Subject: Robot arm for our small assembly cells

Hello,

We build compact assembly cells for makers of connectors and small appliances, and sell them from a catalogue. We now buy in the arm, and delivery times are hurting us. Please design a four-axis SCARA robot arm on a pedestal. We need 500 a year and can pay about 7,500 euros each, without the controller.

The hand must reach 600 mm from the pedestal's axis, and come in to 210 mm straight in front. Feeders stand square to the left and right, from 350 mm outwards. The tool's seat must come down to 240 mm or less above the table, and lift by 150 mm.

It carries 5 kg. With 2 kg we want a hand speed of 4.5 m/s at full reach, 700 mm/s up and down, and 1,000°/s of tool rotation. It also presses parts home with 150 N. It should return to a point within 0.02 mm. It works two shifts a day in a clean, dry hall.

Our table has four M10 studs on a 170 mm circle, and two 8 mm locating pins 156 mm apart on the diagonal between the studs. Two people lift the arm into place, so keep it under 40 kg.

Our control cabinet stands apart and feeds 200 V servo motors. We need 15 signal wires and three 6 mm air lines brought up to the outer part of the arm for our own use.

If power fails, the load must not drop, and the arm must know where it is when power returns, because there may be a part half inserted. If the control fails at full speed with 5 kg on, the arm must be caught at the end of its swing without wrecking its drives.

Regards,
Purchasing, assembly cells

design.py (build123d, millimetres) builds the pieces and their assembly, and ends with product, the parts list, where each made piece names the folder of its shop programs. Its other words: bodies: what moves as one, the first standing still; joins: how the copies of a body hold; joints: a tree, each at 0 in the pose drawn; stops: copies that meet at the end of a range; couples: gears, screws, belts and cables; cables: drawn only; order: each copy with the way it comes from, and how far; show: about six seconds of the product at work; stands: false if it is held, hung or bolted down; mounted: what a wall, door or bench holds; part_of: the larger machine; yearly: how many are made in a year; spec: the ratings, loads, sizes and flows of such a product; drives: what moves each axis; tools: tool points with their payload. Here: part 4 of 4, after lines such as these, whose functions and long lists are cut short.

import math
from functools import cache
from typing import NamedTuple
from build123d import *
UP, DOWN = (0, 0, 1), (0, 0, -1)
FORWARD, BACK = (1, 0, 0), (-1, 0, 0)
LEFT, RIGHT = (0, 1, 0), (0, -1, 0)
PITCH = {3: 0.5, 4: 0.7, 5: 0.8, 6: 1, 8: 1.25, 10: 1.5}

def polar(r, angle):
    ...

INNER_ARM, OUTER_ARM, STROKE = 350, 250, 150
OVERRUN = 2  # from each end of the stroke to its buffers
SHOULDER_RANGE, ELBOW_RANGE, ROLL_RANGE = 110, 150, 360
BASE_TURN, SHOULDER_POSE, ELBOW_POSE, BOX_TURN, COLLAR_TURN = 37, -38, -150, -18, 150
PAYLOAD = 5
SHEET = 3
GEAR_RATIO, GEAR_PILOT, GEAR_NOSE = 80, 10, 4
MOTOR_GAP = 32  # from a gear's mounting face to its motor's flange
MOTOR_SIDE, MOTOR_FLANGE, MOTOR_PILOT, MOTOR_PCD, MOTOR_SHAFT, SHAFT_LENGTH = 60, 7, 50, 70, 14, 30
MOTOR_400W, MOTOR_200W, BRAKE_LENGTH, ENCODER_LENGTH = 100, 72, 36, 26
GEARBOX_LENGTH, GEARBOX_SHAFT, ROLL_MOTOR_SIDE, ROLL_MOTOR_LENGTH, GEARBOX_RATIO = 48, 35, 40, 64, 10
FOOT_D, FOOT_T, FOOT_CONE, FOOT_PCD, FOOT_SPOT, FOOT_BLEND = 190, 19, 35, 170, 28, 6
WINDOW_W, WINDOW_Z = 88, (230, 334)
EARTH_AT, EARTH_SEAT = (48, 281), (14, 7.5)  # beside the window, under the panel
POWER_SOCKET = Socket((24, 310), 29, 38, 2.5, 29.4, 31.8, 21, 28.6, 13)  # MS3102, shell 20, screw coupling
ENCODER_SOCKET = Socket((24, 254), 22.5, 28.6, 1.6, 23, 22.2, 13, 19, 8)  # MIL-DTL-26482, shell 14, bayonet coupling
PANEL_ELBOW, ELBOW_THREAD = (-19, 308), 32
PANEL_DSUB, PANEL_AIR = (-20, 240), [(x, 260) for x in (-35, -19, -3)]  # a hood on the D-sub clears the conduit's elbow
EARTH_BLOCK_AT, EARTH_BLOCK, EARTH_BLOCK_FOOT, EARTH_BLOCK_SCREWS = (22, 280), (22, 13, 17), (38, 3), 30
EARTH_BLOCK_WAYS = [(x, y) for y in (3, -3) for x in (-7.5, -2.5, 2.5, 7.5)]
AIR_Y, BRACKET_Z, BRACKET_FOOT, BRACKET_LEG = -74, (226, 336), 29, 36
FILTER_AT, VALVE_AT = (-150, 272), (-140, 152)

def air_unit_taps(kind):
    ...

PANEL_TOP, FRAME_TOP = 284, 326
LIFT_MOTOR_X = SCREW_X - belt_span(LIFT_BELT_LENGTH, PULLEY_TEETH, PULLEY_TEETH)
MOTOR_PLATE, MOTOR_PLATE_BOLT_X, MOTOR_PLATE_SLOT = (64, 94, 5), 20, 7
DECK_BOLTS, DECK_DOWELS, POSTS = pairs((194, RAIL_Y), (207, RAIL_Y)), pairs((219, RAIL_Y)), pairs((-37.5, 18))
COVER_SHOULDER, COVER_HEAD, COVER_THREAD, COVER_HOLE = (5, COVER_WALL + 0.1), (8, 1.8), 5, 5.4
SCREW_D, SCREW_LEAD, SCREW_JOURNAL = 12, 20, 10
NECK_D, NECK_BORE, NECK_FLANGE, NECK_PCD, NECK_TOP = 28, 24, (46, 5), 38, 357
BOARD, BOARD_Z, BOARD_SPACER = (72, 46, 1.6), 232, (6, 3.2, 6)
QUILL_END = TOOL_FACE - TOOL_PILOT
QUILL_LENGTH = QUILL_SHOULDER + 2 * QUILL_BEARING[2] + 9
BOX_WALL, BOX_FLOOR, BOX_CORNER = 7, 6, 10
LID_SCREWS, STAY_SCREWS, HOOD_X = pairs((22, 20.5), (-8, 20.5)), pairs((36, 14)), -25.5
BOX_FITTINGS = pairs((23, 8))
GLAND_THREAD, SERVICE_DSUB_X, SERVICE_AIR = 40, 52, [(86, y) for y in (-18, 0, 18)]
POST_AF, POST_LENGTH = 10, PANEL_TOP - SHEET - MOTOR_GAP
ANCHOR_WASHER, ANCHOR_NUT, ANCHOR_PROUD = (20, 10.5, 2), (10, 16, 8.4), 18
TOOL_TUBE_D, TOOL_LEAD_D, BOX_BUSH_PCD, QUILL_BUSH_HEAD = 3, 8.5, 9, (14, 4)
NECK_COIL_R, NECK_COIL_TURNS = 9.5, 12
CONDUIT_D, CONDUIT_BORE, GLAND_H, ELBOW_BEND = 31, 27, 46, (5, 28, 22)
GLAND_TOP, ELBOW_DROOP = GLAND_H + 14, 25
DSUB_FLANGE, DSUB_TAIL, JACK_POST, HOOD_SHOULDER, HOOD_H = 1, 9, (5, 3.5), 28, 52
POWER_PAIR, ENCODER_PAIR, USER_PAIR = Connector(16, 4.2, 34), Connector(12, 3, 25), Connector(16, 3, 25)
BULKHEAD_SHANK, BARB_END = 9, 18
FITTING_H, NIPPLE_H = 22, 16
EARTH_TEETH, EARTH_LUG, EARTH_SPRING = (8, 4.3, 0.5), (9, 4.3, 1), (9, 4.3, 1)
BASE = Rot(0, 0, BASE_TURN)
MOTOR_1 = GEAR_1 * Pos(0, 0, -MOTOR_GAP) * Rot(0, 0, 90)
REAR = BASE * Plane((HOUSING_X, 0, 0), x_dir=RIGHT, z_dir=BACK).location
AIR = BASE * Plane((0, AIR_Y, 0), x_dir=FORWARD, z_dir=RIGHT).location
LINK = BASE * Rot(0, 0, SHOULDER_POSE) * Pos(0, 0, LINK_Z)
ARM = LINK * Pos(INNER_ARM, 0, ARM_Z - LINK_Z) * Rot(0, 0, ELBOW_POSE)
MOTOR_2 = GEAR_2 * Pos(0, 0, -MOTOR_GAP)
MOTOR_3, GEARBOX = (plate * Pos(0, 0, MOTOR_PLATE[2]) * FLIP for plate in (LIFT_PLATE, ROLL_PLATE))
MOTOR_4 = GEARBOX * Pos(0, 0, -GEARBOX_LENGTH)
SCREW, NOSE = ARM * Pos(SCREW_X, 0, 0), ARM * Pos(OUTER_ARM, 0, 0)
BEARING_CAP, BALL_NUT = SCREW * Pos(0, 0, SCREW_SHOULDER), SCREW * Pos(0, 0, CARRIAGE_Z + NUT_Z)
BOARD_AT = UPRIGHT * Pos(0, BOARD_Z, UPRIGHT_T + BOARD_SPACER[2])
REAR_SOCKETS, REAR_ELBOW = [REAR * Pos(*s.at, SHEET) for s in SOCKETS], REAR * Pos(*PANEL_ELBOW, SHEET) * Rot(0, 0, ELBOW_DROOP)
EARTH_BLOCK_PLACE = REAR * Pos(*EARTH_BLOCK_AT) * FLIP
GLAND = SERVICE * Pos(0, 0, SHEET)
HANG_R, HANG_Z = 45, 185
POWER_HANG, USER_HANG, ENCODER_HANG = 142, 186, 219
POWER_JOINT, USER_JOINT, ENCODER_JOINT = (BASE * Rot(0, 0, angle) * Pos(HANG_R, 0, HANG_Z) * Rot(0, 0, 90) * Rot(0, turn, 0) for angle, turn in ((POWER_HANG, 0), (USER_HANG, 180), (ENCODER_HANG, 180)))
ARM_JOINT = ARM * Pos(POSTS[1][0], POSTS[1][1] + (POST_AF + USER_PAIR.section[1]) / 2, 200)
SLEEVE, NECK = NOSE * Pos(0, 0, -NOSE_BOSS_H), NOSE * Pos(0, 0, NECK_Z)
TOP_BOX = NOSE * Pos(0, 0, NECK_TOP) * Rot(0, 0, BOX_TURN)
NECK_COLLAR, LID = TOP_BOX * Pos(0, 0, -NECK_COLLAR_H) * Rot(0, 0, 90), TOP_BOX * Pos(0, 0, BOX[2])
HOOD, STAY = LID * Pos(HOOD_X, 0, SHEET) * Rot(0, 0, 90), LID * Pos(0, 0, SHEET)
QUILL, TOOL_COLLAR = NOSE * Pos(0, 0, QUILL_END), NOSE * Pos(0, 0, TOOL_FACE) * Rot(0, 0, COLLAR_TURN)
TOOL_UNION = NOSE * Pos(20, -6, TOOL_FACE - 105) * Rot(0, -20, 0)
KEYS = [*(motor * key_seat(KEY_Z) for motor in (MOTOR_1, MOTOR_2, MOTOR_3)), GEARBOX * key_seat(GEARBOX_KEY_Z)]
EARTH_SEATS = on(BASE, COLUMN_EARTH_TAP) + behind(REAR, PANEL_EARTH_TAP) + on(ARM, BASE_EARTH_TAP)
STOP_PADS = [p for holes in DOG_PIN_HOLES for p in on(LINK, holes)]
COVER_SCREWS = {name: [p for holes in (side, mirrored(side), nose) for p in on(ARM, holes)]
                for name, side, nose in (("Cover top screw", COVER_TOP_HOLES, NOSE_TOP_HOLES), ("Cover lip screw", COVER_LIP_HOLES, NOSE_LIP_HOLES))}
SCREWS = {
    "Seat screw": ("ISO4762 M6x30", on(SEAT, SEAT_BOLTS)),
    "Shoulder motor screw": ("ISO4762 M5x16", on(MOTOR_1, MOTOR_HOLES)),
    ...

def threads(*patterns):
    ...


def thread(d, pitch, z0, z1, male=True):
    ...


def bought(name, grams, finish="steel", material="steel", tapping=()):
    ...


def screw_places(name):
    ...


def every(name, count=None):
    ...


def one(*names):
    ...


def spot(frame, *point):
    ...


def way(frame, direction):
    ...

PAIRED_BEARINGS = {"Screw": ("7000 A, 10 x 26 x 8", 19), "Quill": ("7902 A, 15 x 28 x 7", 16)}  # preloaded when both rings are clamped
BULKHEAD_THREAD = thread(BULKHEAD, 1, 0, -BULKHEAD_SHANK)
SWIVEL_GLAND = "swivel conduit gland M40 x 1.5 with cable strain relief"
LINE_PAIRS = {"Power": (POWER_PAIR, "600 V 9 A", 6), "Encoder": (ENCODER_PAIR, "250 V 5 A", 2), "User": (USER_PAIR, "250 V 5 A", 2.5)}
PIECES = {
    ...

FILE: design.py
    **{f"{name} bearing {ring}": bought(f"angular contact ball bearing {size}, sealed, matched back to back", share * grams)
       for name, (size, grams) in PAIRED_BEARINGS.items() for ring, share in (("inner", 0.4), ("outer", 0.6))},
    **{f"Top bearing {ring}": {"bought": "BEARING 698"} for ring in ("inner", "outer")},
    "Lift belt": bought("toothed belt HTD 235-5M-9", 8, "black rubber", "rubber"),
    "Roll belt": bought("toothed belt HTD 510-5M-15, high-power grade", 30, "black rubber", "rubber"),
    "Deck dowel": {"bought": "ISO2338 4x16"},
    "Seat dowel": {"bought": "ISO2338 4x16"},
    "Stop dowel": {"bought": "ISO2338 10x28"},
    "Post stud": {"bought": "ROD M5x20"},
    "Anchor washer": {"bought": "ISO7089 M10", "finish": "zinc steel"},
    "Anchor bolt": {**bought("stud anchor bolt M10 with its nut", 33, "zinc steel", tapping=thread(10, PITCH[10], ANCHOR_WASHER[2], -FOOT_T)), "hosted": True},
    "Stop pad": bought("polyurethane tube spring 25 x 80 for a 10 mm pin, 95 Shore A", 38, "black rubber", "rubber"),
    "Stop guide pin": {"bought": "ISO2338 10x55"},
    "Stop washer": bought("large washer 8.4 x 20 x 2", 4, "zinc steel"),
    **{name: bought(f"{head} socket shoulder screw M3 x 5, shoulder 5 x 3.1", grams, "blackened steel", tapping=thread(3, PITCH[3], -COVER_SHOULDER[1], -COVER_SHOULDER[1] - COVER_THREAD))
       for name, head, grams in zip(COVER_SCREWS, ("countersunk", "low head"), (0.9, 1.3))},
    "Link plug": bought("silicone blanking plug 10", 0.8, "white rubber", "silicone"),
    "Board spacer": bought("spacer 3.2 x 6 x 6", 0.2, "white plastic", "PA6"),
    "Conduit gland": bought(SWIVEL_GLAND, 45, "black plastic", "PA6", thread(GLAND_THREAD, 1.5, 0, -12)),
    "Gland swivel": bought(SWIVEL_GLAND, 40, "black plastic", "PA6"),
    "Gland lock nut": bought("gland lock nut M40 x 1.5, serrated", 40, "nickel", "brass", thread(GLAND_THREAD, 1.5, 0, 7, False)),
    "Conduit elbow": bought("conduit elbow gland 90 deg M32 x 1.5 with cable strain relief", 260, "zinc", "zinc", thread(ELBOW_THREAD, 1.5, 0, -11)),
    "Elbow lock nut": bought("gland lock nut M32 x 1.5", 20, "zinc steel", tapping=thread(ELBOW_THREAD, 1.5, 0, 6, False)),
    "Round socket": bought("keyed flange socket MS3102, shell 20, 17 poles, 250 V 13 A", 55, "#2c3448 paint", "aluminium"),
    "Encoder socket": bought("keyed bayonet flange socket MIL-DTL-26482, shell 14, 19 poles", 22, "#2c3448 paint", "aluminium"),
    **{f"{name} line {half}": bought(f"keyed latching crimp connector, {c.poles} poles, {c.pitch} pitch, {rating}", grams, "white plastic", "PA6")
       for name, (c, rating, grams) in LINE_PAIRS.items() for half in ("plug", "socket")},
    "Earth block": bought("earth terminal block, 8 push-in ways, 2.5 mm2", 12, "#7fb520 plastic", "PA6"),
    "Earth toothed washer": bought("serrated lock washer DIN 6798 A 4.3", 0.1, "zinc steel"),
    "Earth lug": bought("ring terminal M4", 0.4, "tin", "copper"),
    "Earth spring washer": bought("conical spring washer DIN 6796 M4", 0.4, "zinc steel"),
    "Earth nut": {"bought": "ISO4032 M4"},
    "Air plate nut": {"bought": "ISO4032 M4"},
    "Bulkhead nut": {"bought": "ISO4035 M8x1"},
    "Jack post": bought("D-sub jack post M3", 1, "nickel", "brass", thread(3, PITCH[3], 0, -JACK_POST[1]) + thread(3, PITCH[3], JACK_POST[0], 1, False)),
    "Signal socket": bought("D-sub 15 socket", 10, "nickel"),
    "Signal plug": bought("D-sub 15 plug in a metal hood", 60, "nickel", "zinc"),
    "Air nipple": bought("bulkhead fitting M8 x 1, push-in and barb for 6 mm tube", 9, "nickel", "brass", BULKHEAD_THREAD),
    "Box fitting": bought("bulkhead fitting M8 x 1, push-in for 6 mm tube, barb for 3 mm", 18, "brass", "brass", BULKHEAD_THREAD),
    "Air filter": bought("miniature air filter regulator, 8 bar", 45, "#e2dfd8 plastic", "PBT-GF30", threads(air_unit_taps("filter"))),
    "Air valve": bought("air-operated 5/2 valve with spring return, 8 bar", 130, "aluminium", "aluminium", threads(air_unit_taps("valve"))),
    **{name: {"bought": standard, "finish": "blackened steel"} for name, (standard, _) in SCREWS.items()},
}

COVERS, EARTH_PARTS = one("Left cover", "Right cover", "Nose cover"), ("toothed washer", "lug", "spring washer")
BODIES = {
    "base": one("Column"),
    "shoulder rotor": [*one("Shoulder rotor", "Wave adapter", "Shoulder wave generator", "Shaft end screw", "Shaft key"), *every("Shoulder wave screw")],
    "inner link": [*one("Inner link", "Shoulder flexspline", "Elbow flexspline", "Link plug", "Stop dog"), *every("Stop pad", 2), *every("Stop guide pin", 2), *every("Stop dowel", 3)[1:],
                   *every("Stop dog screw"), *every("Shoulder screw"), *every("Elbow screw")],
    "outer arm": [
        *one("Arm base", "Elbow motor", "Elbow encoder", "Elbow circular spline", "Elbow O ring", "Lift motor", "Lift brake", "Lift encoder", "Roll gearbox", "Roll motor", "Roll encoder",
             "Lift belt", "Roll belt", "Screw deck", "Bearing cap", "Top plate", "Top bearing outer", "Upright", "Encoder board", "Spline outer ring", "Sleeve", "Notched ring",
             "Service panel", "Conduit gland", "Gland lock nut", "Stop bush", "Stop ring", "Stop washer"), *COVERS, "Signal socket-2", "Motor O ring-2", "User line plug-2", "User line socket-2",
        *(f"Earth {part}-3" for part in (*EARTH_PARTS, "screw")),
        *every("Jack post", 4)[2:], *every("Air nipple", 6)[3:], *every("Bulkhead nut", 6)[3:], *every("Buffer", 4), *every("Board spacer", 4),
        *(c for name in ("Motor plate", "Deck dowel", "Screw bearing outer", "Guide rod", "Post stud", "Panel post") for c in every(name, 2)),
        *(c for name in ("Elbow gear", "Elbow stop", "Elbow motor", "Spline flange", "Sleeve", "Ring", "Lift motor", "Gearbox", "Lift plate", "Belt jack", "Roll plate", "Deck", "Bearing cap", "Rod foot", "Rod head",
                         "Upright foot", "Upright head", "Board", "Panel leg", "Post", "Cover top", "Cover lip") for c in every(f"{name} screw"))],
    "conduit swivel": one("Gland swivel"),
    "elbow rotor": [*one("Elbow rotor", "Elbow wave generator"), "Wave adapter-2", "Shaft end screw-2", "Shaft key-2", *every("Elbow wave screw")],
    "lift rotor": [*one("Lift rotor", "Motor pulley", "Pulley set screw", "Shaft end washer"), "Shaft key-3", "Shaft end screw-3"],
    "ball screw": [*one("Ball screw", "Screw pulley", "Screw key", "Screw spacer", "Screw lock nut", "Screw clip", "Top bearing inner"), *every("Screw bearing inner", 2)],
    "carriage": [
        *one("Carriage", "Ball nut", "Neck", "Neck collar", "Top box", "Box bush", "Box lid", "Hose stay", "Signal plug"), *every("Box fitting", 2), *every("Ball bushing", 4), *every("Quill bearing outer", 2),
        "Signal socket-3", *every("Jack post", 6)[4:], *every("Bulkhead nut", 8)[6:], *(c for name in ("Ball nut", "Neck", "Neck clamp", "Box", "Lid", "Stay", "Hood") for c in every(f"{name} screw"))],
    "roll rotor": one("Roll rotor"),
    "roll driver": [*one("Roll planet carrier", "Gearbox pulley"), "Pulley set screw-2", "Shaft key-4", "Shaft end washer-2", "Shaft end screw-4"],
    "spline nut": [*one("Spline nut", "Roll pulley"), *every("Roll pulley screw")],
    "quill": [*one("Quill", "Quill lock nut", "Quill bush", "Tool collar", "Tool set screw"), *every("Quill bearing inner", 2), *every("Tool clamp screw")],
}


def hinge(name, carrier, body, frame, **more):
    return {"name": name, "type": "hinge", "on": carrier, "moves": body, "at": spot(frame, 0, 0, 0), "axis": UP, **more}


SWIVEL_RATIO = -0.5
JOINTS = [
    hinge("shoulder", "base", "inner link", LINK, range=[-SHOULDER_RANGE - SHOULDER_POSE, SHOULDER_RANGE - SHOULDER_POSE]),
    hinge("elbow", "inner link", "outer arm", ARM, range=[-ELBOW_RANGE - ELBOW_POSE, ELBOW_RANGE - ELBOW_POSE]),
    {"name": "lift", "type": "slide", "on": "outer arm", "moves": "carriage", "at": spot(NECK, 0, 0, 0), "axis": UP, "range": [-OVERRUN, STROKE + OVERRUN]},
    hinge("roll", "carriage", "quill", NECK, range=[-ROLL_RANGE, ROLL_RANGE]),
    hinge("shoulder rotor", "base", "shoulder rotor", MOTOR_1),
    hinge("elbow rotor", "outer arm", "elbow rotor", MOTOR_2),
    hinge("ball screw", "outer arm", "ball screw", BEARING_CAP),
    hinge("lift rotor", "outer arm", "lift rotor", MOTOR_3),
    hinge("spline nut", "outer arm", "spline nut", NOSE),
    hinge("roll driver", "outer arm", "roll driver", GEARBOX),
    hinge("roll rotor", "outer arm", "roll rotor", MOTOR_4),
    hinge("conduit swivel", "outer arm", "conduit swivel", GLAND, range=[SWIVEL_RATIO * (end - ELBOW_POSE) for end in (ELBOW_RANGE, -ELBOW_RANGE)]),
]
COUPLES = [
    {"follows": "shoulder rotor", "drive": "shoulder", "ratio": -GEAR_RATIO, "between": one("Shoulder wave generator", "Shoulder flexspline"), "unit": True},
    {"follows": "elbow rotor", "drive": "elbow", "ratio": GEAR_RATIO, "between": one("Elbow wave generator", "Elbow flexspline"), "unit": True},
    {"follows": "ball screw", "drive": "lift", "ratio": -360 / SCREW_LEAD, "between": one("Ball screw", "Ball nut"), "unit": True},
    {"follows": "lift rotor", "drive": "ball screw", "between": one("Motor pulley", "Screw pulley"), "belt": "Lift belt-1"},
    {"follows": "spline nut", "drive": "roll", "ratio": 1, "between": one("Spline nut", "Quill"), "unit": True},
    {"follows": "roll driver", "drive": "spline nut", "between": one("Gearbox pulley", "Roll pulley"), "belt": "Roll belt-1"},
    {"follows": "roll rotor", "drive": "roll driver", "ratio": GEARBOX_RATIO, "between": one("Roll rotor", "Roll planet carrier"), "unit": True},
    {"follows": "conduit swivel", "drive": "elbow", "ratio": SWIVEL_RATIO, "cable": True},
]
# Motor torque x ratio x efficiency (0.75 for strain wave gears, 0.85 else). The amplifiers hold the elbow to its gear's rating, and the roll's peak to 283 N of pull in its 15 mm belt.
DRIVES = [
    {"joint": "shoulder", "by": one("Shoulder motor", "Shoulder rotor"), "rated": 76, "peak": 228, "speed": 350},
    {"joint": "elbow", "by": one("Elbow motor", "Elbow rotor"), "rated": 34, "peak": 74, "speed": 350},
    {"joint": "lift", "by": one("Lift motor", "Lift rotor"), "rated": 170, "peak": 510, "speed": 770, "brake": True},
    {"joint": "roll", "by": one("Roll motor", "Roll rotor"), "rated": 5.4, "peak": 9, "speed": 1150},
]


def put(names, direction=UP, travel=40):
    return {"put": names, "from": list(direction), "travel": travel}


def drive_in(name, which=slice(None), travel=0):
    """The steps that put these screws in, each along its own axis."""
    steps = {}
    for copy, at in list(zip(every(name), screw_places(name)))[which]:
        steps.setdefault(tuple(round(v, 4) for v in way(at, UP)), []).append(copy)
    return [put(names, direction, travel or int(SCREWS[name][0].split("x")[-1]) + 5) for direction, names in steps.items()]


def group(name, steps, direction=UP, travel=60):
    return [{"group": name, "steps": steps}, put([f"@{name}"], direction, travel)]


def key_in(k):
    return put([f"Shaft key-{k}"], way(KEYS[k - 1], UP), 8)


def rings(name, k):
    return [f"{name} bearing inner-{k}", f"{name} bearing outer-{k}"]


def earth_stack(k):
    return [put([f"Earth {part}-{k}"], way(EARTH_SEATS[k - 1], UP), 15) for part in EARTH_PARTS]


def line_pair(name, k=1):
    return [f"{name} line {half}-{k}" for half in ("plug", "socket")]


FIRST, SECOND, THIRD, FOURTH = (slice(k, k + 1) for k in range(4))
BEHIND, BESIDE, ARM_BACK = way(REAR, UP), way(AIR, UP), way(ARM, BACK)
LIFT_UNIT = [
    {"put": one("Screw deck")}, put(rings("Screw", 1)), put(rings("Screw", 2)), put(one("Bearing cap")), *drive_in("Bearing cap screw"),
    put(every("Guide rod", 2)), *drive_in("Rod foot screw"), put(every("Buffer", 2), UP, 240),
    *group("carriage", [{"put": one("Carriage")}, put(every("Ball bushing", 2), DOWN), put(every("Ball bushing", 4)[2:]), put(rings("Quill", 1)), put(rings("Quill", 2)),
                        put(one("Ball screw", "Ball nut"), DOWN, 240), *drive_in("Ball nut screw")], UP, 280),
    put(one("Screw spacer"), DOWN), put(one("Screw key"), way(ARM, FORWARD), 8), put(one("Screw pulley"), DOWN), put(one("Screw lock nut"), DOWN, 15),
    put(every("Buffer", 4)[2:]), put(rings("Top", 1)), put(one("Screw clip"), way(ARM, BACK), 15), put(one("Top plate")), *drive_in("Rod head screw"),
    put(one("Upright"), ARM_BACK), *drive_in("Upright foot screw"), *drive_in("Upright head screw"), {"put": one("Lift belt"), "in_place": "opened"}]
# The roll belt comes down with its drive, slack and in full view, over the open side of the large pulley; the drive is then drawn back with 200 N and screwed down.
# The lift belt comes down between the flanges of the screw's pulley. Its drive follows at the front end of its slots, so that its pulley enters a slack loop;
# with the front two plate screws snug, the jack screws tension the belt to 60 N (310 Hz), and then all four are tightened.
BELT_SLACK = way(ARM, (MOTOR_PLATE_SLOT / 2, 0, 0))
ROLL_DRIVE = [
    {"put": one("Roll gearbox", "Roll planet carrier", "Roll motor", "Roll rotor", "Roll encoder")}, put(["Motor plate-2"], DOWN, 50), *drive_in("Gearbox screw"),
    key_in(4), put(one("Gearbox pulley"), DOWN), put(["Shaft end washer-2"], DOWN), *drive_in("Shaft end screw", FOURTH), *drive_in("Pulley set screw", SECOND),
    {"put": one("Roll belt"), "path": [[150 * v for v in ARM_BACK], [0, 0, -40]]}]
LIFT_DRIVE = [
    {"put": one("Lift motor", "Lift rotor", "Lift brake", "Lift encoder")}, put(one("Motor plate"), DOWN, 50), *drive_in("Lift motor screw"), key_in(3),
    put(one("Motor pulley"), DOWN), put(one("Shaft end washer"), DOWN), *drive_in("Shaft end screw", THIRD), *drive_in("Pulley set screw", FIRST)]
OUTER_ARM_STEPS = [
    {"put": one("Arm base")}, put(["Motor O ring-2"]), *earth_stack(3), *drive_in("Earth screw", THIRD),
    put(one("Stop bush"), DOWN), put(one("Stop ring"), DOWN), put(one("Stop washer"), DOWN), *drive_in("Elbow stop screw"),
    *group("elbow drive", [{"put": one("Elbow motor", "Elbow rotor", "Elbow encoder")}, key_in(2), put(["Wave adapter-2"], DOWN), *drive_in("Shaft end screw", SECOND)]),
    *drive_in("Elbow motor screw"), put(one("Elbow wave generator"), DOWN), *drive_in("Elbow wave screw"), put(one("Elbow O ring"), DOWN),
    put(one("Elbow circular spline", "Elbow flexspline"), DOWN), *drive_in("Elbow gear screw"),
    put(one("Spline outer ring", "Spline nut", "Quill"), UP, 340), *drive_in("Spline flange screw"), put(one("Roll pulley"), UP, 160), *drive_in("Roll pulley screw"),
    put(one("Sleeve"), DOWN, 260), *drive_in("Sleeve screw", travel=260), put(one("Notched ring"), DOWN, 180), *drive_in("Ring screw"),
    *group("roll drive", ROLL_DRIVE, UP, 160), *drive_in("Roll plate screw"),
    put(every("Deck dowel", 2)), *group("lift unit", LIFT_UNIT, UP, 190), *drive_in("Deck screw", travel=280),
    {"group": "lift drive", "steps": LIFT_DRIVE}, {"put": ["@lift drive"], "path": [BELT_SLACK, [0, 0, 45], way(ARM, (0, 120, 0))]},
    *drive_in("Lift plate screw", slice(2)), *drive_in("Belt jack screw", travel=80), *drive_in("Lift plate screw", slice(2, 4)),
    put(one("Quill lock nut"), UP, 190), put(one("Quill bush"), UP, 190), put(one("Neck"), UP, 190), *drive_in("Neck screw"),
    put(every("Board spacer", 4), ARM_BACK, 10), put(one("Encoder board"), ARM_BACK, 10), *drive_in("Board screw"), put(every("Post stud", 2)), put(every("Panel post", 2)),
    {"group": "service panel", "steps": [{"put": one("Service panel")}, put(one("Conduit gland", "Gland swivel")), put(one("Gland lock nut"), DOWN), put(["Signal socket-2"]),
                                         put(every("Jack post", 4)[2:]), put(every("Air nipple", 6)[3:]), put(every("Bulkhead nut", 6)[3:], DOWN)]},
    {"put": ["@service panel"], "path": [[6 * v for v in ARM_BACK], [0, 0, 200]]},
    *drive_in("Post screw"), *drive_in("Panel leg screw"), put(line_pair("User", 2), ARM_BACK),
    put(one("Left cover"), way(ARM, LEFT), 80), put(one("Right cover"), way(ARM, RIGHT), 80), put(one("Nose cover"), way(ARM, FORWARD), 90), *drive_in("Cover top screw", travel=15), *drive_in("Cover lip screw", travel=15),
    put(one("Neck collar")), *drive_in("Neck clamp screw"), put(one("Top box")), *drive_in("Box screw"), put(one("Box bush"), UP, 70),
    *group("lid", [{"put": one("Box lid")}, put([*every("Box fitting", 2), "Signal socket-3"]), put(every("Jack post", 6)[4:]), put(every("Bulkhead nut", 8)[6:], DOWN)]), *drive_in("Lid screw"),
    put(one("Signal plug")), *drive_in("Hood screw"), put(one("Hose stay"), way(LID, FORWARD), 60), *drive_in("Stay screw"),
    put(one("Tool collar"), DOWN, 50), put(one("Tool set screw"), way(TOOL_COLLAR, RIGHT), 20), *drive_in("Tool clamp screw")]
ORDER = [
    {"put": one("Column")},
    *({"put": [f"Anchor {part}-{k + 1}"], "path": [[0, 0, 60], way(BASE, (*polar(80, 90 * k), 0))]} for part in ("washer", "bolt") for k in range(4)),
    put(one("Seat dowel")),
    *group("shoulder drive", [
        {"put": one("Shoulder motor", "Shoulder rotor", "Shoulder encoder")}, key_in(1), put(one("Wave adapter")), *drive_in("Shaft end screw", FIRST),
        put(one("Motor O ring")), put(one("Reducer seat"), UP, 50), *drive_in("Shoulder motor screw"), put(one("Shoulder wave generator")), *drive_in("Shoulder wave screw")], UP, 150),
    *drive_in("Seat screw"), put(one("Shoulder O ring")), put(one("Shoulder circular spline", "Shoulder flexspline")), *drive_in("Shoulder gear screw"),
    *group("stop", [{"put": one("Stop block")}, put(one("Stop dowel"), DOWN)]), *drive_in("Stop block screw"), *drive_in("Blanking screw"),
    *earth_stack(1), *drive_in("Earth screw", FIRST),
    # The panel stands off on its leads while everything is plugged; their loops and connectors then go in through the window.
    *({"put": line_pair(name), "path": [[0, 0, rise], way(REAR, (aside, 0, 80))]} for name, rise, aside in zip(LINE_PAIRS, (76, 62, 62), (20, -10, 0))),
    *group("rear panel", [
        {"put": one("Rear panel")}, put([*one("Round socket", "Encoder socket", "Signal socket"), *every("Air nipple", 3)], BEHIND), *drive_in("Socket screw"), put(every("Jack post", 2), BEHIND),
        *drive_in("Earth screw", SECOND), put(one("Conduit elbow"), BEHIND), put(one("Earth block"), way(REAR, DOWN)), *drive_in("Earth block screw"), put(["Elbow lock nut-1", *every("Bulkhead nut", 3)], way(REAR, DOWN)),
        *earth_stack(2), put(one("Earth nut"), way(REAR, DOWN))], BEHIND),
    put(one("Air bracket"), BEHIND), *drive_in("Rear panel screw", travel=90),
    *group("air plate", [{"put": one("Air plate")}, put(one("Air filter", "Air valve"), BESIDE), *drive_in("Air unit screw")], BESIDE),
    *drive_in("Air plate screw"), put(every("Air plate nut", 2), way(AIR, DOWN), 8),
    *group("inner link", [
        {"put": one("Inner link")},
        *group("stop dog", [{"put": one("Stop dog")}, put(every("Stop dowel", 3)[1:]),
                            *(put([copy], way(at, UP), 50) for name in ("Stop guide pin", "Stop pad") for copy, at in zip(every(name, 2), STOP_PADS))], DOWN),
        *drive_in("Stop dog screw"), put(one("Link plug"))], UP, 90), *drive_in("Shoulder screw"),
    *group("outer arm", OUTER_ARM_STEPS, UP, 60), *drive_in("Elbow screw")]


# ---------------------------------------------------------------- Cables and hoses; a line is a list of (body, point, heading)
def run(body, frame, *points):
    """Points on one body; a fourth entry is the heading there."""
    return [(body, Vector(spot(frame, *p[:3])), Vector(way(frame, p[3])) if len(p) > 3 else None) for p in points]


def laid(line):
    """Fills in the headings that are not given."""
    steps = [(b[1] - a[1]).normalized() for a, b in zip(line, line[1:])]
    return [(body, p, (u + v if heading is None else heading).normalized()) for (body, p, heading), u, v in zip(line, [steps[0], *steps], [*steps, steps[-1]])]


def beside(line, r, angle, twist=0):
    """A line at the radius r from another; with a twist, in degrees from point to point, it coils round it."""
    side, found = line[0][2].cross(Vector(UP)).normalized(), []
    for k, (body, p, heading) in enumerate(line):
        side = (side - heading * side.dot(heading)).normalized()
        out = side.rotate(Axis((0, 0, 0), heading), angle + k * twist)
        along = heading * (line[1][1] - line[0][1]).length + heading.cross(out) * r * math.radians(twist)
        found.append((body, p + out * r, along.normalized()))
    return found


def spread(line, step):
    """Marks at even steps along a stretch that lies on one body."""
    curve = Wire([Bezier(a, a + u * (b - a).length / 3, b - v * (b - a).length / 3, b) for (_, a, u), (_, b, v) in zip(line, line[1:])])
    count = round(curve.length / step)
    return [(line[0][0], curve @ (k / count), curve % (k / count)) for k in range(count + 1)]


def cable(d, finish, line):
    return {"d": d, "finish": finish, "through": [[body, list(p), list(heading)] for body, p, heading in laid(line)]}


def tie(mark, r, d=3.5, finish="white plastic"):
    """The band and its head."""
    body, p, heading = mark
    band = beside([(body, p + heading * 0.45 * k, heading) for k in range(9)], r, 0, 45)
    root = band[TIE_HEAD][1]
    return [cable(d, finish, band), cable(1.7 * d, finish, [(body, root + (root - p) * k * 2 * d / r, None) for k in (0, 1)])]


def coupling(d, finish, body, frame, *ends):
    return cable(d, finish, run(body, frame, *ends))


BLACK, BLUE, GREY, EARTH = "black rubber", "#3f74d0 plastic", "grey plastic", "#7fb520 plastic"
SWING = BASE * Rot(0, 0, SHOULDER_POSE)
ELBOW_OUTLET = (-ELBOW_BEND[1] - ELBOW_BEND[2], 0, ELBOW_BEND[0] + ELBOW_BEND[1], BACK)
# The conduit hangs free, 1550 long. Its loop beside the column gives the 220 that the farthest pose asks for; its rising leg swings with the link, and its arch with the swivel, clear of both.
# The lines in it bear 180 degrees of twist a metre, and are laid untwisted with shoulder and elbow at zero; the ranges ask for 150.
TRUNK = laid([
    *run("base", REAR_ELBOW, (0, 0, -11, UP), (0, 0, ELBOW_BEND[0], UP), (-ELBOW_BEND[1], *ELBOW_OUTLET[1:]), ELBOW_OUTLET),
    *run("base", BASE, (-98, 162, 170, (0.35, 0.5, -0.8)), (5, 212, 125, (1, 0.15, 0.5))),
    *run("inner link", SWING, (45, 195, 400, (-0.15, -0.05, 1))),
    *run("conduit swivel", ARM, (-187, -220, 155, (0.05, 0.55, 1)), (-157, -163, 280), (-112, -96, 362), (-50, -40, 399, (1, 0.8, -0.1))),
    *run("conduit swivel", GLAND, (0, 0, GLAND_TOP, DOWN)), *run("outer arm", GLAND, (0, 0, -12, DOWN))])
CONDUIT, WRAPPED = TRUNK[3:-1], TRUNK[5:8]
TRUNK_RING, TRUNK_CORE, WRAP_SIDE, WRAP_PITCH, TIE_HEAD = 9.5, 2.2, 180, 16, 4
PLUG_Y = -MOTOR_SIDE / 2 - 4.5
BOARD_PLUGS = {"trunk": (-14, 17), "lift": (18, -18), "roll": (0, -18), "elbow": (-18, -18)}


def in_column(*points):
    return run("base", BASE, *points)


def from_socket(socket, angle):
    x, y = polar(0.3 * socket.back_d, angle)
    return run("base", REAR, (socket.at[0] + x, socket.at[1] + y, SHEET - socket.back, DOWN))


def from_block(k):
    return run("base", EARTH_BLOCK_PLACE, (*EARTH_BLOCK_WAYS[k], EARTH_BLOCK[2], UP))


def at_plug(joint, c, heading, x=0, y=0, body="base"):
    return run(body, joint, (x, y, c.length / 3, heading))


def at_line_socket(joint, c, heading, x=0, y=0, body="base"):
    return run(body, joint, (x, y, -2 * c.length / 3, heading))


def slung(down, up, bottom, r=HANG_R + 2):
    """A service loop in the column's bore. It passes the motor downward at one angle, and rises at another."""
    (x0, y0), (x1, y1) = polar(r, down), polar(r, up)
    turn = bottom + math.hypot(x1 - x0, y1 - y0) / 2
    return in_column((x0, y0, WINDOW_Z[0], DOWN), (x0, y0, turn, DOWN), ((x0 + x1) / 2, (y0 + y1) / 2, bottom, (x1 - x0, y1 - y0, 0)), (x1, y1, turn, UP))


def backward(line):
    return [(body, p, None if heading is None else -heading) for body, p, heading in reversed(line)]


def through_conduit(d, finish, slot, start, *ending):
    """From the column into the elbow, up the conduit and on inside the outer arm; eight slots lie round two."""
    return cable(d, finish, [*start, *beside(TRUNK, TRUNK_RING if slot < 8 else TRUNK_CORE, 45 * slot), *(mark for part in ending for mark in part)])


def from_power_plug(x, y=0):
    return at_plug(POWER_JOINT, POWER_PAIR, UP, x, y) + run("base", POWER_JOINT, (0.8 * x, y, 50, UP)) + in_column((-45 - y, 21 - 0.9 * x, 285, (-0.3, 0, 1)))


def from_barb(x, z):
    return run("base", REAR, (x, z, SHEET - BARB_END, DOWN), ((x + PANEL_ELBOW[0]) / 2, z + 21, -BARB_END - 18, (PANEL_ELBOW[0] - x, 40, 0)))


def in_arm(*points):
    return run("outer arm", ARM, *points)


def at_board(plug, heading):
    return run("outer arm", BOARD_AT, (*BOARD_PLUGS[plug], BOARD[2], heading))


def at_roll_motor(x, y, back, heading):
    return run("outer arm", MOTOR_4, (x, y, -back, heading))


EARTH_TIE = (POSTS[0][0], POSTS[0][1] + POST_AF / 2 + 1.5, 70)  # the arm's earth wire is tied to a post
SHOULDER_LEAD = laid(in_column((-48, -33, 308), (-8, -44, 290, (1, 0, -0.8))) + slung(298, 234, 110) + in_column((-29, -37, 235), (-35, -27, 260)) + run("base", MOTOR_1, (-9, -PLUG_Y, 13 - MOTOR_400W, FORWARD)))
POWER_TAIL = laid(in_column((-45, -32, 294), (-14, -44, 270, (0.6, -0.1, -1))) + slung(264, POWER_HANG, 70)[1:])
EARTH_TAIL = laid(in_column((-50, -28, 274), (-25, -41, 252, (0.5, -0.3, -1))) + slung(249, POWER_HANG + 12, 88)[1:])
HARNESS = [
    cable(CONDUIT_D, "black plastic", CONDUIT),
    # Earths, from the power socket to the block, and from there to the panel, the column, the shoulder motor and the conduit's connector
    cable(3, EARTH, from_socket(POWER_SOCKET, 120) + in_column((-62, -24, 300, DOWN)) + backward(from_block(6))),
    cable(3, EARTH, from_block(4) + in_column((-65, 3, 283, LEFT), (-80, 25, 280, BACK)) + run("base", EARTH_SEATS[1], (-EARTH_LUG[0] / 2, 0, 1, (1, 0, -0.3)))),
    cable(3, EARTH, from_block(7) + in_column((-52, -34, 266)) + slung(226, 270, 140, 54) + in_column((-8, -53, 240), (-50, -41, 277, BACK), (-78, -36, 290, BACK))
          + run("base", REAR, (EARTH_AT[0] - 4, EARTH_AT[1], 2 - EARTH_SEAT[1], (1, -0.6, 0)))),
    cable(2.5, EARTH, from_block(5) + in_column((-62, -26, 295)) + beside(SHOULDER_LEAD[1:], 4.3, 0)),
    *(cable(2, EARTH, from_block(k) + beside(EARTH_TAIL, 1.5, 90 * k) + at_line_socket(POWER_JOINT, POWER_PAIR, UP, 15 - 4 * (k // 2), 4 * (k % 2) - 2)) for k in range(4)),
    # The shoulder's motor and encoder, and the tails from the panel's sockets to the conduit's connectors; with these loops the panel stands off 200 mm
    cable(6, BLACK, from_socket(POWER_SOCKET, 60) + SHOULDER_LEAD),
    cable(5, GREY, from_socket(ENCODER_SOCKET, 180) + in_column((-44, -15, 236), (-15, -15, 196), (8, -10, 150, DOWN), (-12, -5, 128, (-1, 0.25, 0)), (-32, 0, 150, UP))
          + run("base", MOTOR_1, (0, 32, -19 - MOTOR_400W, UP))),
    cable(8, BLACK, from_socket(POWER_SOCKET, -30) + POWER_TAIL + at_line_socket(POWER_JOINT, POWER_PAIR, UP, -4)),
    cable(5.5, GREY, from_socket(ENCODER_SOCKET, 0) + in_column((-50, -28, 244, (1, 0, -0.8))) + at_line_socket(ENCODER_JOINT, ENCODER_PAIR, UP)),
    cable(5.5, GREY, run("base", REAR, (*PANEL_DSUB, SHEET - DSUB_TAIL, DOWN)) + in_column((-55, 5, 234, (1, -0.6, -0.8))) + at_line_socket(USER_JOINT, USER_PAIR, UP)),
    # Elbow, lift and roll motors, brake, earth, encoder trunk, user lines and user air, through the conduit
    through_conduit(5.5, BLACK, 0, from_power_plug(-12), in_arm((24, -28, 200), (34, PLUG_Y, 116, DOWN), (9, PLUG_Y, 91, BACK))),

    through_conduit(5.5, BLACK, 1, from_power_plug(-5), in_arm((32, -38, 200), (85, -39, 138), (LIFT_MOTOR_X - 9, PLUG_Y, 127, FORWARD))),
    through_conduit(5, BLACK, 7, from_power_plug(2), in_arm((20, -18, 200)), at_roll_motor(-8, ROLL_MOTOR_SIDE / 2 + 4.5, ROLL_MOTOR_LENGTH - 12, FORWARD)),
    through_conduit(3.5, BLACK, 8, from_power_plug(8), in_arm((40, -42, 215), (92, -39, 162), (LIFT_MOTOR_X - 8, -33, 152, FORWARD))),
    through_conduit(3, EARTH, 12, from_power_plug(13), in_arm((-20, 22, 190), (*EARTH_TIE[:2], 100, DOWN), (*EARTH_TIE, DOWN), (-27, 41, 46), (-4.5, 40, MOTOR_GAP + 2, FORWARD))),
    through_conduit(5.5, GREY, 2, at_plug(ENCODER_JOINT, ENCODER_PAIR, UP) + backward(slung(98, ENCODER_HANG, 104)) + in_column((-14, 43, 285), (-48, 30, 312)),
                    in_arm((28, 30, 236), (105, 30, 248)), at_board("trunk", DOWN)),
    through_conduit(5.5, GREY, 6, at_plug(USER_JOINT, USER_PAIR, UP) + backward(slung(112, USER_HANG, 122)) + in_column((-26, 39, 276), (-52, 31, 298)),
                    at_plug(ARM_JOINT, USER_PAIR, DOWN, body="outer arm")),
    cable(5.5, GREY, at_line_socket(ARM_JOINT, USER_PAIR, DOWN, body="outer arm") + in_arm((-14, -9, 158, FORWARD), (14, -6, 195), (SERVICE_DSUB_X, 0, PANEL_TOP - DSUB_TAIL, UP))),
    *(through_conduit(6, BLUE, 3 + k, from_barb(*start), in_arm((x / 2, y, 226), (x, y, PANEL_TOP - BARB_END, UP))) for k, (start, (x, y)) in enumerate(zip(PANEL_AIR, SERVICE_AIR))),
    *tie(in_arm((EARTH_TIE[0] - 0.8, POSTS[0][1] + 1.5, EARTH_TIE[2] + 10, (0, 0.02, 1)))[0], 8, 2),
    # From the board to the three encoders of the outer arm
    cable(5, GREY, at_board("lift", UP) + in_arm((LIFT_MOTOR_X, -32, 195, DOWN))),
    cable(5, GREY, at_board("roll", UP) + in_arm((100, -15, 215)) + at_roll_motor(0, 23, ROLL_MOTOR_LENGTH + 19, UP)),
    cable(5, GREY, at_board("elbow", UP) + in_arm((60, 27, 214), (8, 4, 190), (0, -32, 123, DOWN)))]

COIL_AXIS = Spline((-150, -190, 268), (-66, -122, 350), (14, -66, 414), (92, -24, 466), (165, 0, 498))
COIL_TURNS, COIL_R = 9, 17
COIL = [mark for t in (k / 4 / COIL_TURNS for k in range(4 * COIL_TURNS + 1))
        for mark in run("conduit swivel" if (COIL_AXIS @ t).X < 0 else "outer arm", ARM, (*COIL_AXIS @ t, tuple(COIL_AXIS % t)))]
OVER_ELBOW = laid(run("base", BASE, (-184, -86, 268), (-150, -60, 345), (-118, 0, 378), (-102, 66, 358), (-78, 94, 285), (-58, 150, 170)))
VALVE_Y = AIR_Y - SHEET - 24
CELL_ENDS = [(-148, -58), (-152, -44)]  # the pilot and the tool's signals, behind the air plate
CELL_END_Z = (250, 220)
WRAP_ENDS = beside(WRAPPED, 3.5, WRAP_SIDE)[::2]


def to_top_box(strand, start, *ending):
    """One of the three strands that are bonded into the coil. The first, which closes the gripper, is blue."""
    return cable(6, "black plastic" if strand else BLUE, [
        *start, *beside(WRAPPED, CONDUIT_D / 2 + 3, WRAP_SIDE + 20 * (strand - 1)), *beside(COIL, COIL_R, 38 * strand, 90), *run("carriage", STAY, *ending)])


def at_valve(x, z, heading):
    return run("base", BASE, (VALVE_AT[0] + x, VALVE_Y, VALVE_AT[1] + z, heading))


# Each of the tool's lines lies in one turn round the inside of the top box, so that the lid lifts 130 mm with them on it
BOX_TURN_R, BOX_TURN_X, BOX_TURN_END = 12, 16, 21
BOX_TRACK = [(x + u, v, (-v, u, 0)) for x, angles in ((BOX_TURN_X, [90]), (-BOX_TURN_X, [90, 180, 270]), (BOX_TURN_X, [270, 0])) for u, v in (polar(BOX_TURN_R, a) for a in angles)]


def down_the_neck(start, high, first, count, angle):
    """One of the tool's three lines: from the lid round the box, falling from high along count places of its track, then through the box's bush and the coil into the sleeve in the quill."""
    turn = [(x, y, high + (BOX_TURN_END - high) * k / (count - 1), heading) for k, (x, y, heading) in enumerate((3 * BOX_TRACK)[first:first + count])]
    top, bottom = NECK_TOP - 16, QUILL_END + QUILL_LENGTH + 22
    drop = (top - bottom) / NECK_COIL_TURNS
    coil = [(*polar(NECK_COIL_R, angle + 90 * k), top - drop * k / 4, (*polar(math.tau * NECK_COIL_R, angle + 90 * k + 90), -drop)) for k in range(1, 4 * NECK_COIL_TURNS)]
    return (run("carriage", STAY, (*start, DOWN)) + run("carriage", TOP_BOX, *turn, *((*polar(BOX_BUSH_PCD / 2, angle), z, DOWN) for z in (BOX_FLOOR + 2, 0)))
            + run("carriage", NOSE * Rot(0, 0, BOX_TURN), *coil) + run("quill", QUILL * Rot(0, 0, BOX_TURN), (*polar(2.2, angle + 30), QUILL_LENGTH, DOWN)))


def air_elbow(*points):
    return coupling(9, "#e2dfd8 plastic", "base", BASE, *points)


# The gripper's two hoses leave the valve at its top, which is live at rest and closes the gripper, and at its back.
GRIPPER_PORTS = [at_valve(-14, 12.5, UP), at_valve(-29, 0, BACK)]
HOSES = [
    # The wrap and ties that hold the tool's lines to the conduit, and the tie on the hose stay
    cable(CONDUIT_D + 7, BLACK, beside(WRAPPED, 3.5, WRAP_SIDE)),
    cable(1.5, "dark grey plastic", beside(spread(TRUNK[3:6], WRAP_PITCH / 6), CONDUIT_D / 2, 0, 60)),
    *tie(WRAP_ENDS[0], CONDUIT_D / 2 + 4, 6, BLACK),
    *(part for body, p, heading in WRAP_ENDS[1:] for shift in (-14, -6, 38) for part in tie((body, p + heading * shift, heading), CONDUIT_D / 2 + 5)),
    *tie(run("carriage", STAY, (14.5, 0, 68, (-1, 0, 2)))[0], 16),
    # The gripper's two hoses and the tool's signal lead, coiled together
    *(to_top_box(k, GRIPPER_PORTS[k] + run("base", BASE, (-178 - 8 * k, -94, 228 - 36 * k)) + beside(OVER_ELBOW, 3.5, 180 * k),
                 (-35, y, 100), (-8, y, 89), (9, y, 66), (u, y, FITTING_H, DOWN)) for k, (u, y) in enumerate(BOX_FITTINGS)),
    to_top_box(2, run("base", BASE, (*CELL_ENDS[1], CELL_END_Z[0], UP), (-146, -14, 270), (-134, 52, 226), (-80, 140, 140)), (-42, 0, 78), (HOOD_X, 0, HOOD_H, DOWN)),
    # From the lid down the neck, and in one braided sleeve through the hollow quill to the tool's coupling
    *(cable(TOOL_TUBE_D, finish, down_the_neck(*line)) for finish, *line in (
        (BLUE, (*BOX_FITTINGS[0], -BARB_END), 32, 2, 8, -90), (BLACK, (*BOX_FITTINGS[1], -BARB_END), 32, 1, 6, 180),
        (GREY, (HOOD_X, 0, -DSUB_TAIL), 32, 4, 6, 0))),
    cable(TOOL_LEAD_D, BLACK, run("quill", QUILL, (0, 0, QUILL_LENGTH, DOWN), (0, 0, 0, DOWN)) + run("quill", TOOL_UNION, (0, 0, 0, DOWN))),
    *(coupling(d, BLACK, "quill", TOOL_UNION, (0, 0, top), (0, 0, bottom)) for d, top, bottom in ((12, 0, -50), (16, -50, -76))),
    # The valve's pilot hose, and the couplings for the cell's lines
    cable(7, BLACK, at_valve(29, 0, FORWARD) + run("base", BASE, (-50, -101, 155), (-2, -102, 205), (-27, -95, 280), (-100, -84, 311), (-141, -74, 302), (*CELL_ENDS[0], CELL_END_Z[0], DOWN))),
    *(coupling(11, GREY, "base", BASE, *((*at, z) for z in CELL_END_Z)) for at in CELL_ENDS),
    # Filter to valve
    cable(6, BLACK, run("base", BASE, (FILTER_AT[0], VALVE_Y + 8, FILTER_AT[1] - 22, DOWN), (-178, -88, 185), (-179, -95, 120), (-148, -98, 80), (-124, -98, 108)) + at_valve(16, -12.5, UP)),
    air_elbow(*((VALVE_AT[0] - 14, VALVE_Y, VALVE_AT[1] + z) for z in (12.5, 24.5)))]

product = {
    "name": "SCARA assembly robot",
    "yearly": 500,
    "pieces": PIECES,
    "bodies": BODIES,
    "joins": [
        *([pin, piece, "press"] for pin, piece in zip(every("Stop dowel", 3), one("Stop block", "Stop dog", "Stop dog"))),
        *([pin, other, "press"] for pin, pad in zip(every("Stop guide pin", 2), every("Stop pad", 2)) for other in ("Stop dog-1", pad)),
        *([pin, "Arm base-1", "press"] for pin in every("Deck dowel", 2)), [*one("Seat dowel", "Column"), "press"],
        [*one("Quill bush", "Quill"), "press"], [*one("Box bush", "Top box"), "press"],
        *([bushing, "Carriage-1", "glue"] for bushing in every("Ball bushing", 4)),
        *([ring, rod, "press"] for ring, rod in zip(every("Buffer", 4), 2 * every("Guide rod", 2))),
        ["Link plug-1", "Inner link-1", "press"], ["Top bearing outer-1", "Top plate-1", "glue"],
        ["Tool collar-1", "Quill-1", "clamp"], ["Neck collar-1", "Neck-1", "clamp"]],
    "joints": JOINTS,
    "couples": COUPLES,
    "drives": DRIVES,
    "stops": [{"joint": "lift", "at": -OVERRUN, "between": one("Carriage", "Buffer")}, {"joint": "lift", "at": STROKE + OVERRUN, "between": ["Carriage-1", "Buffer-3"]}],
    "tools": [{"on": "Tool collar-1", "at": spot(TOOL_COLLAR, 0, 0, 0), "payload_kg": PAYLOAD}],
    # Rails, all from the controller: 200 V three-phase from one servo amplifier an axis; 24 V, 0.5 A for the brake; 5 V, 0.6 A for the encoders.
    # The encoder board's 3.6 V lithium cell keeps the encoders' counts while the 5 V is off; it alone feeds their battery inputs, so they warn when it is low.
    # Shoulder motor, 2.8 A, 8.4 A peak: amplifier 1, upper socket, 4 x 0.75 mm2 with earth.
    # Elbow and lift motors, 1.6 A, 4.8 A peak, and roll motor, 0.9 A, 2.7 A peak: amplifiers 2 to 4, upper socket, 4 x 0.5 mm2 thin-wall robot cable each through the conduit.
    # Lift brake, 0.3 A: the controller's brake output, upper socket, 2 x 0.5 mm2 through the conduit; it closes without current.
    # Encoders: the amplifiers' serial inputs, lower (bayonet) socket; the shoulder's directly, the others by one screened cable to the encoder board and a lead each from there.
    # Overload: each amplifier limits its motor's current and trips on its thermal model; the fuses are in the controller.
    # Earth: one pole of the upper socket feeds the earth block, whose other seven ways serve a screw in the column, on the rear panel and in the outer arm's base, and the four motors.
    # The upper socket so uses 15 of its 17 poles: twelve phases, the brake's pair and the earth.
    # The conduit is a unit of its own, built and tested on the bench. In the column it ends in a power, an encoder and a user plug and three push-on tubes;
    # in the outer arm in the motors' and the board's plugs, a user plug, a lug and three push-on tubes. Its cables are robot grade, made for twisting.
    # Stop button: on the controller, where it opens the amplifiers' contactor and the brake output. The arm has no fan and no other sensor.
    # User lines: 15 wires, 24 V, 0.5 A, from D-sub to D-sub, and three air lines of 6 mm, 8 bar, from the rear panel to the service panel.
    # Air plate: the cell's supply enters the filter's top port, and goes on to the valve, whose two outlets open and close a double-acting gripper.
    # Without pilot air, the valve's spring leaves its top outlet live, and the blue line from there closes the gripper.
    # If the supply fails too, the gripper's own spring must hold the load alone.
    # The pilot hose and the tool's signal lead end behind the air plate, in couplings for the cell's own lines.
    "cables": [*HARNESS, *HOSES],
    "order": ORDER,
    "show": [
        {"move": {"lift": 140}, "seconds": 0.5},
        {"move": {"shoulder": -35, "elbow": 100, "roll": 90}, "seconds": 0.9},
        {"move": {"lift": 5}, "seconds": 0.4}, {"move": {"lift": STROKE}, "seconds": 0.4},
        {"move": {"shoulder": 80, "elbow": 55, "roll": -270}, "seconds": 1.3},
        {"move": {"lift": 5}, "seconds": 0.4}, {"move": {"roll": -90}, "seconds": 0.4}, {"move": {"lift": STROKE}, "seconds": 0.4},
        {"move": {"shoulder": 0, "elbow": 0, "roll": 0}, "seconds": 1.3}, {"move": {"lift": 0}, "seconds": 0.5}],
    # It works inside the cell's guard. Two sectors are shut out in the controller: within 300 of the column's axis, the quill, at any height, stays between
    # 55 degrees to the left of the robot's front and 105 degrees to the right. That leaves 25 and more to the conduit and its elbow on the left, and to the air plate and its hoses on the right.
    "stands": False,
    "mounted": one("Column"),
    "part_of": "assembly cell",
    "spec": {"grams": 34600, "volts": 200, "mates": [["Column-1", f"PCD {FOOT_PCD}"]], "loads": [{"on": "Tool collar-1", "newtons": 150, "way": UP}]},
}
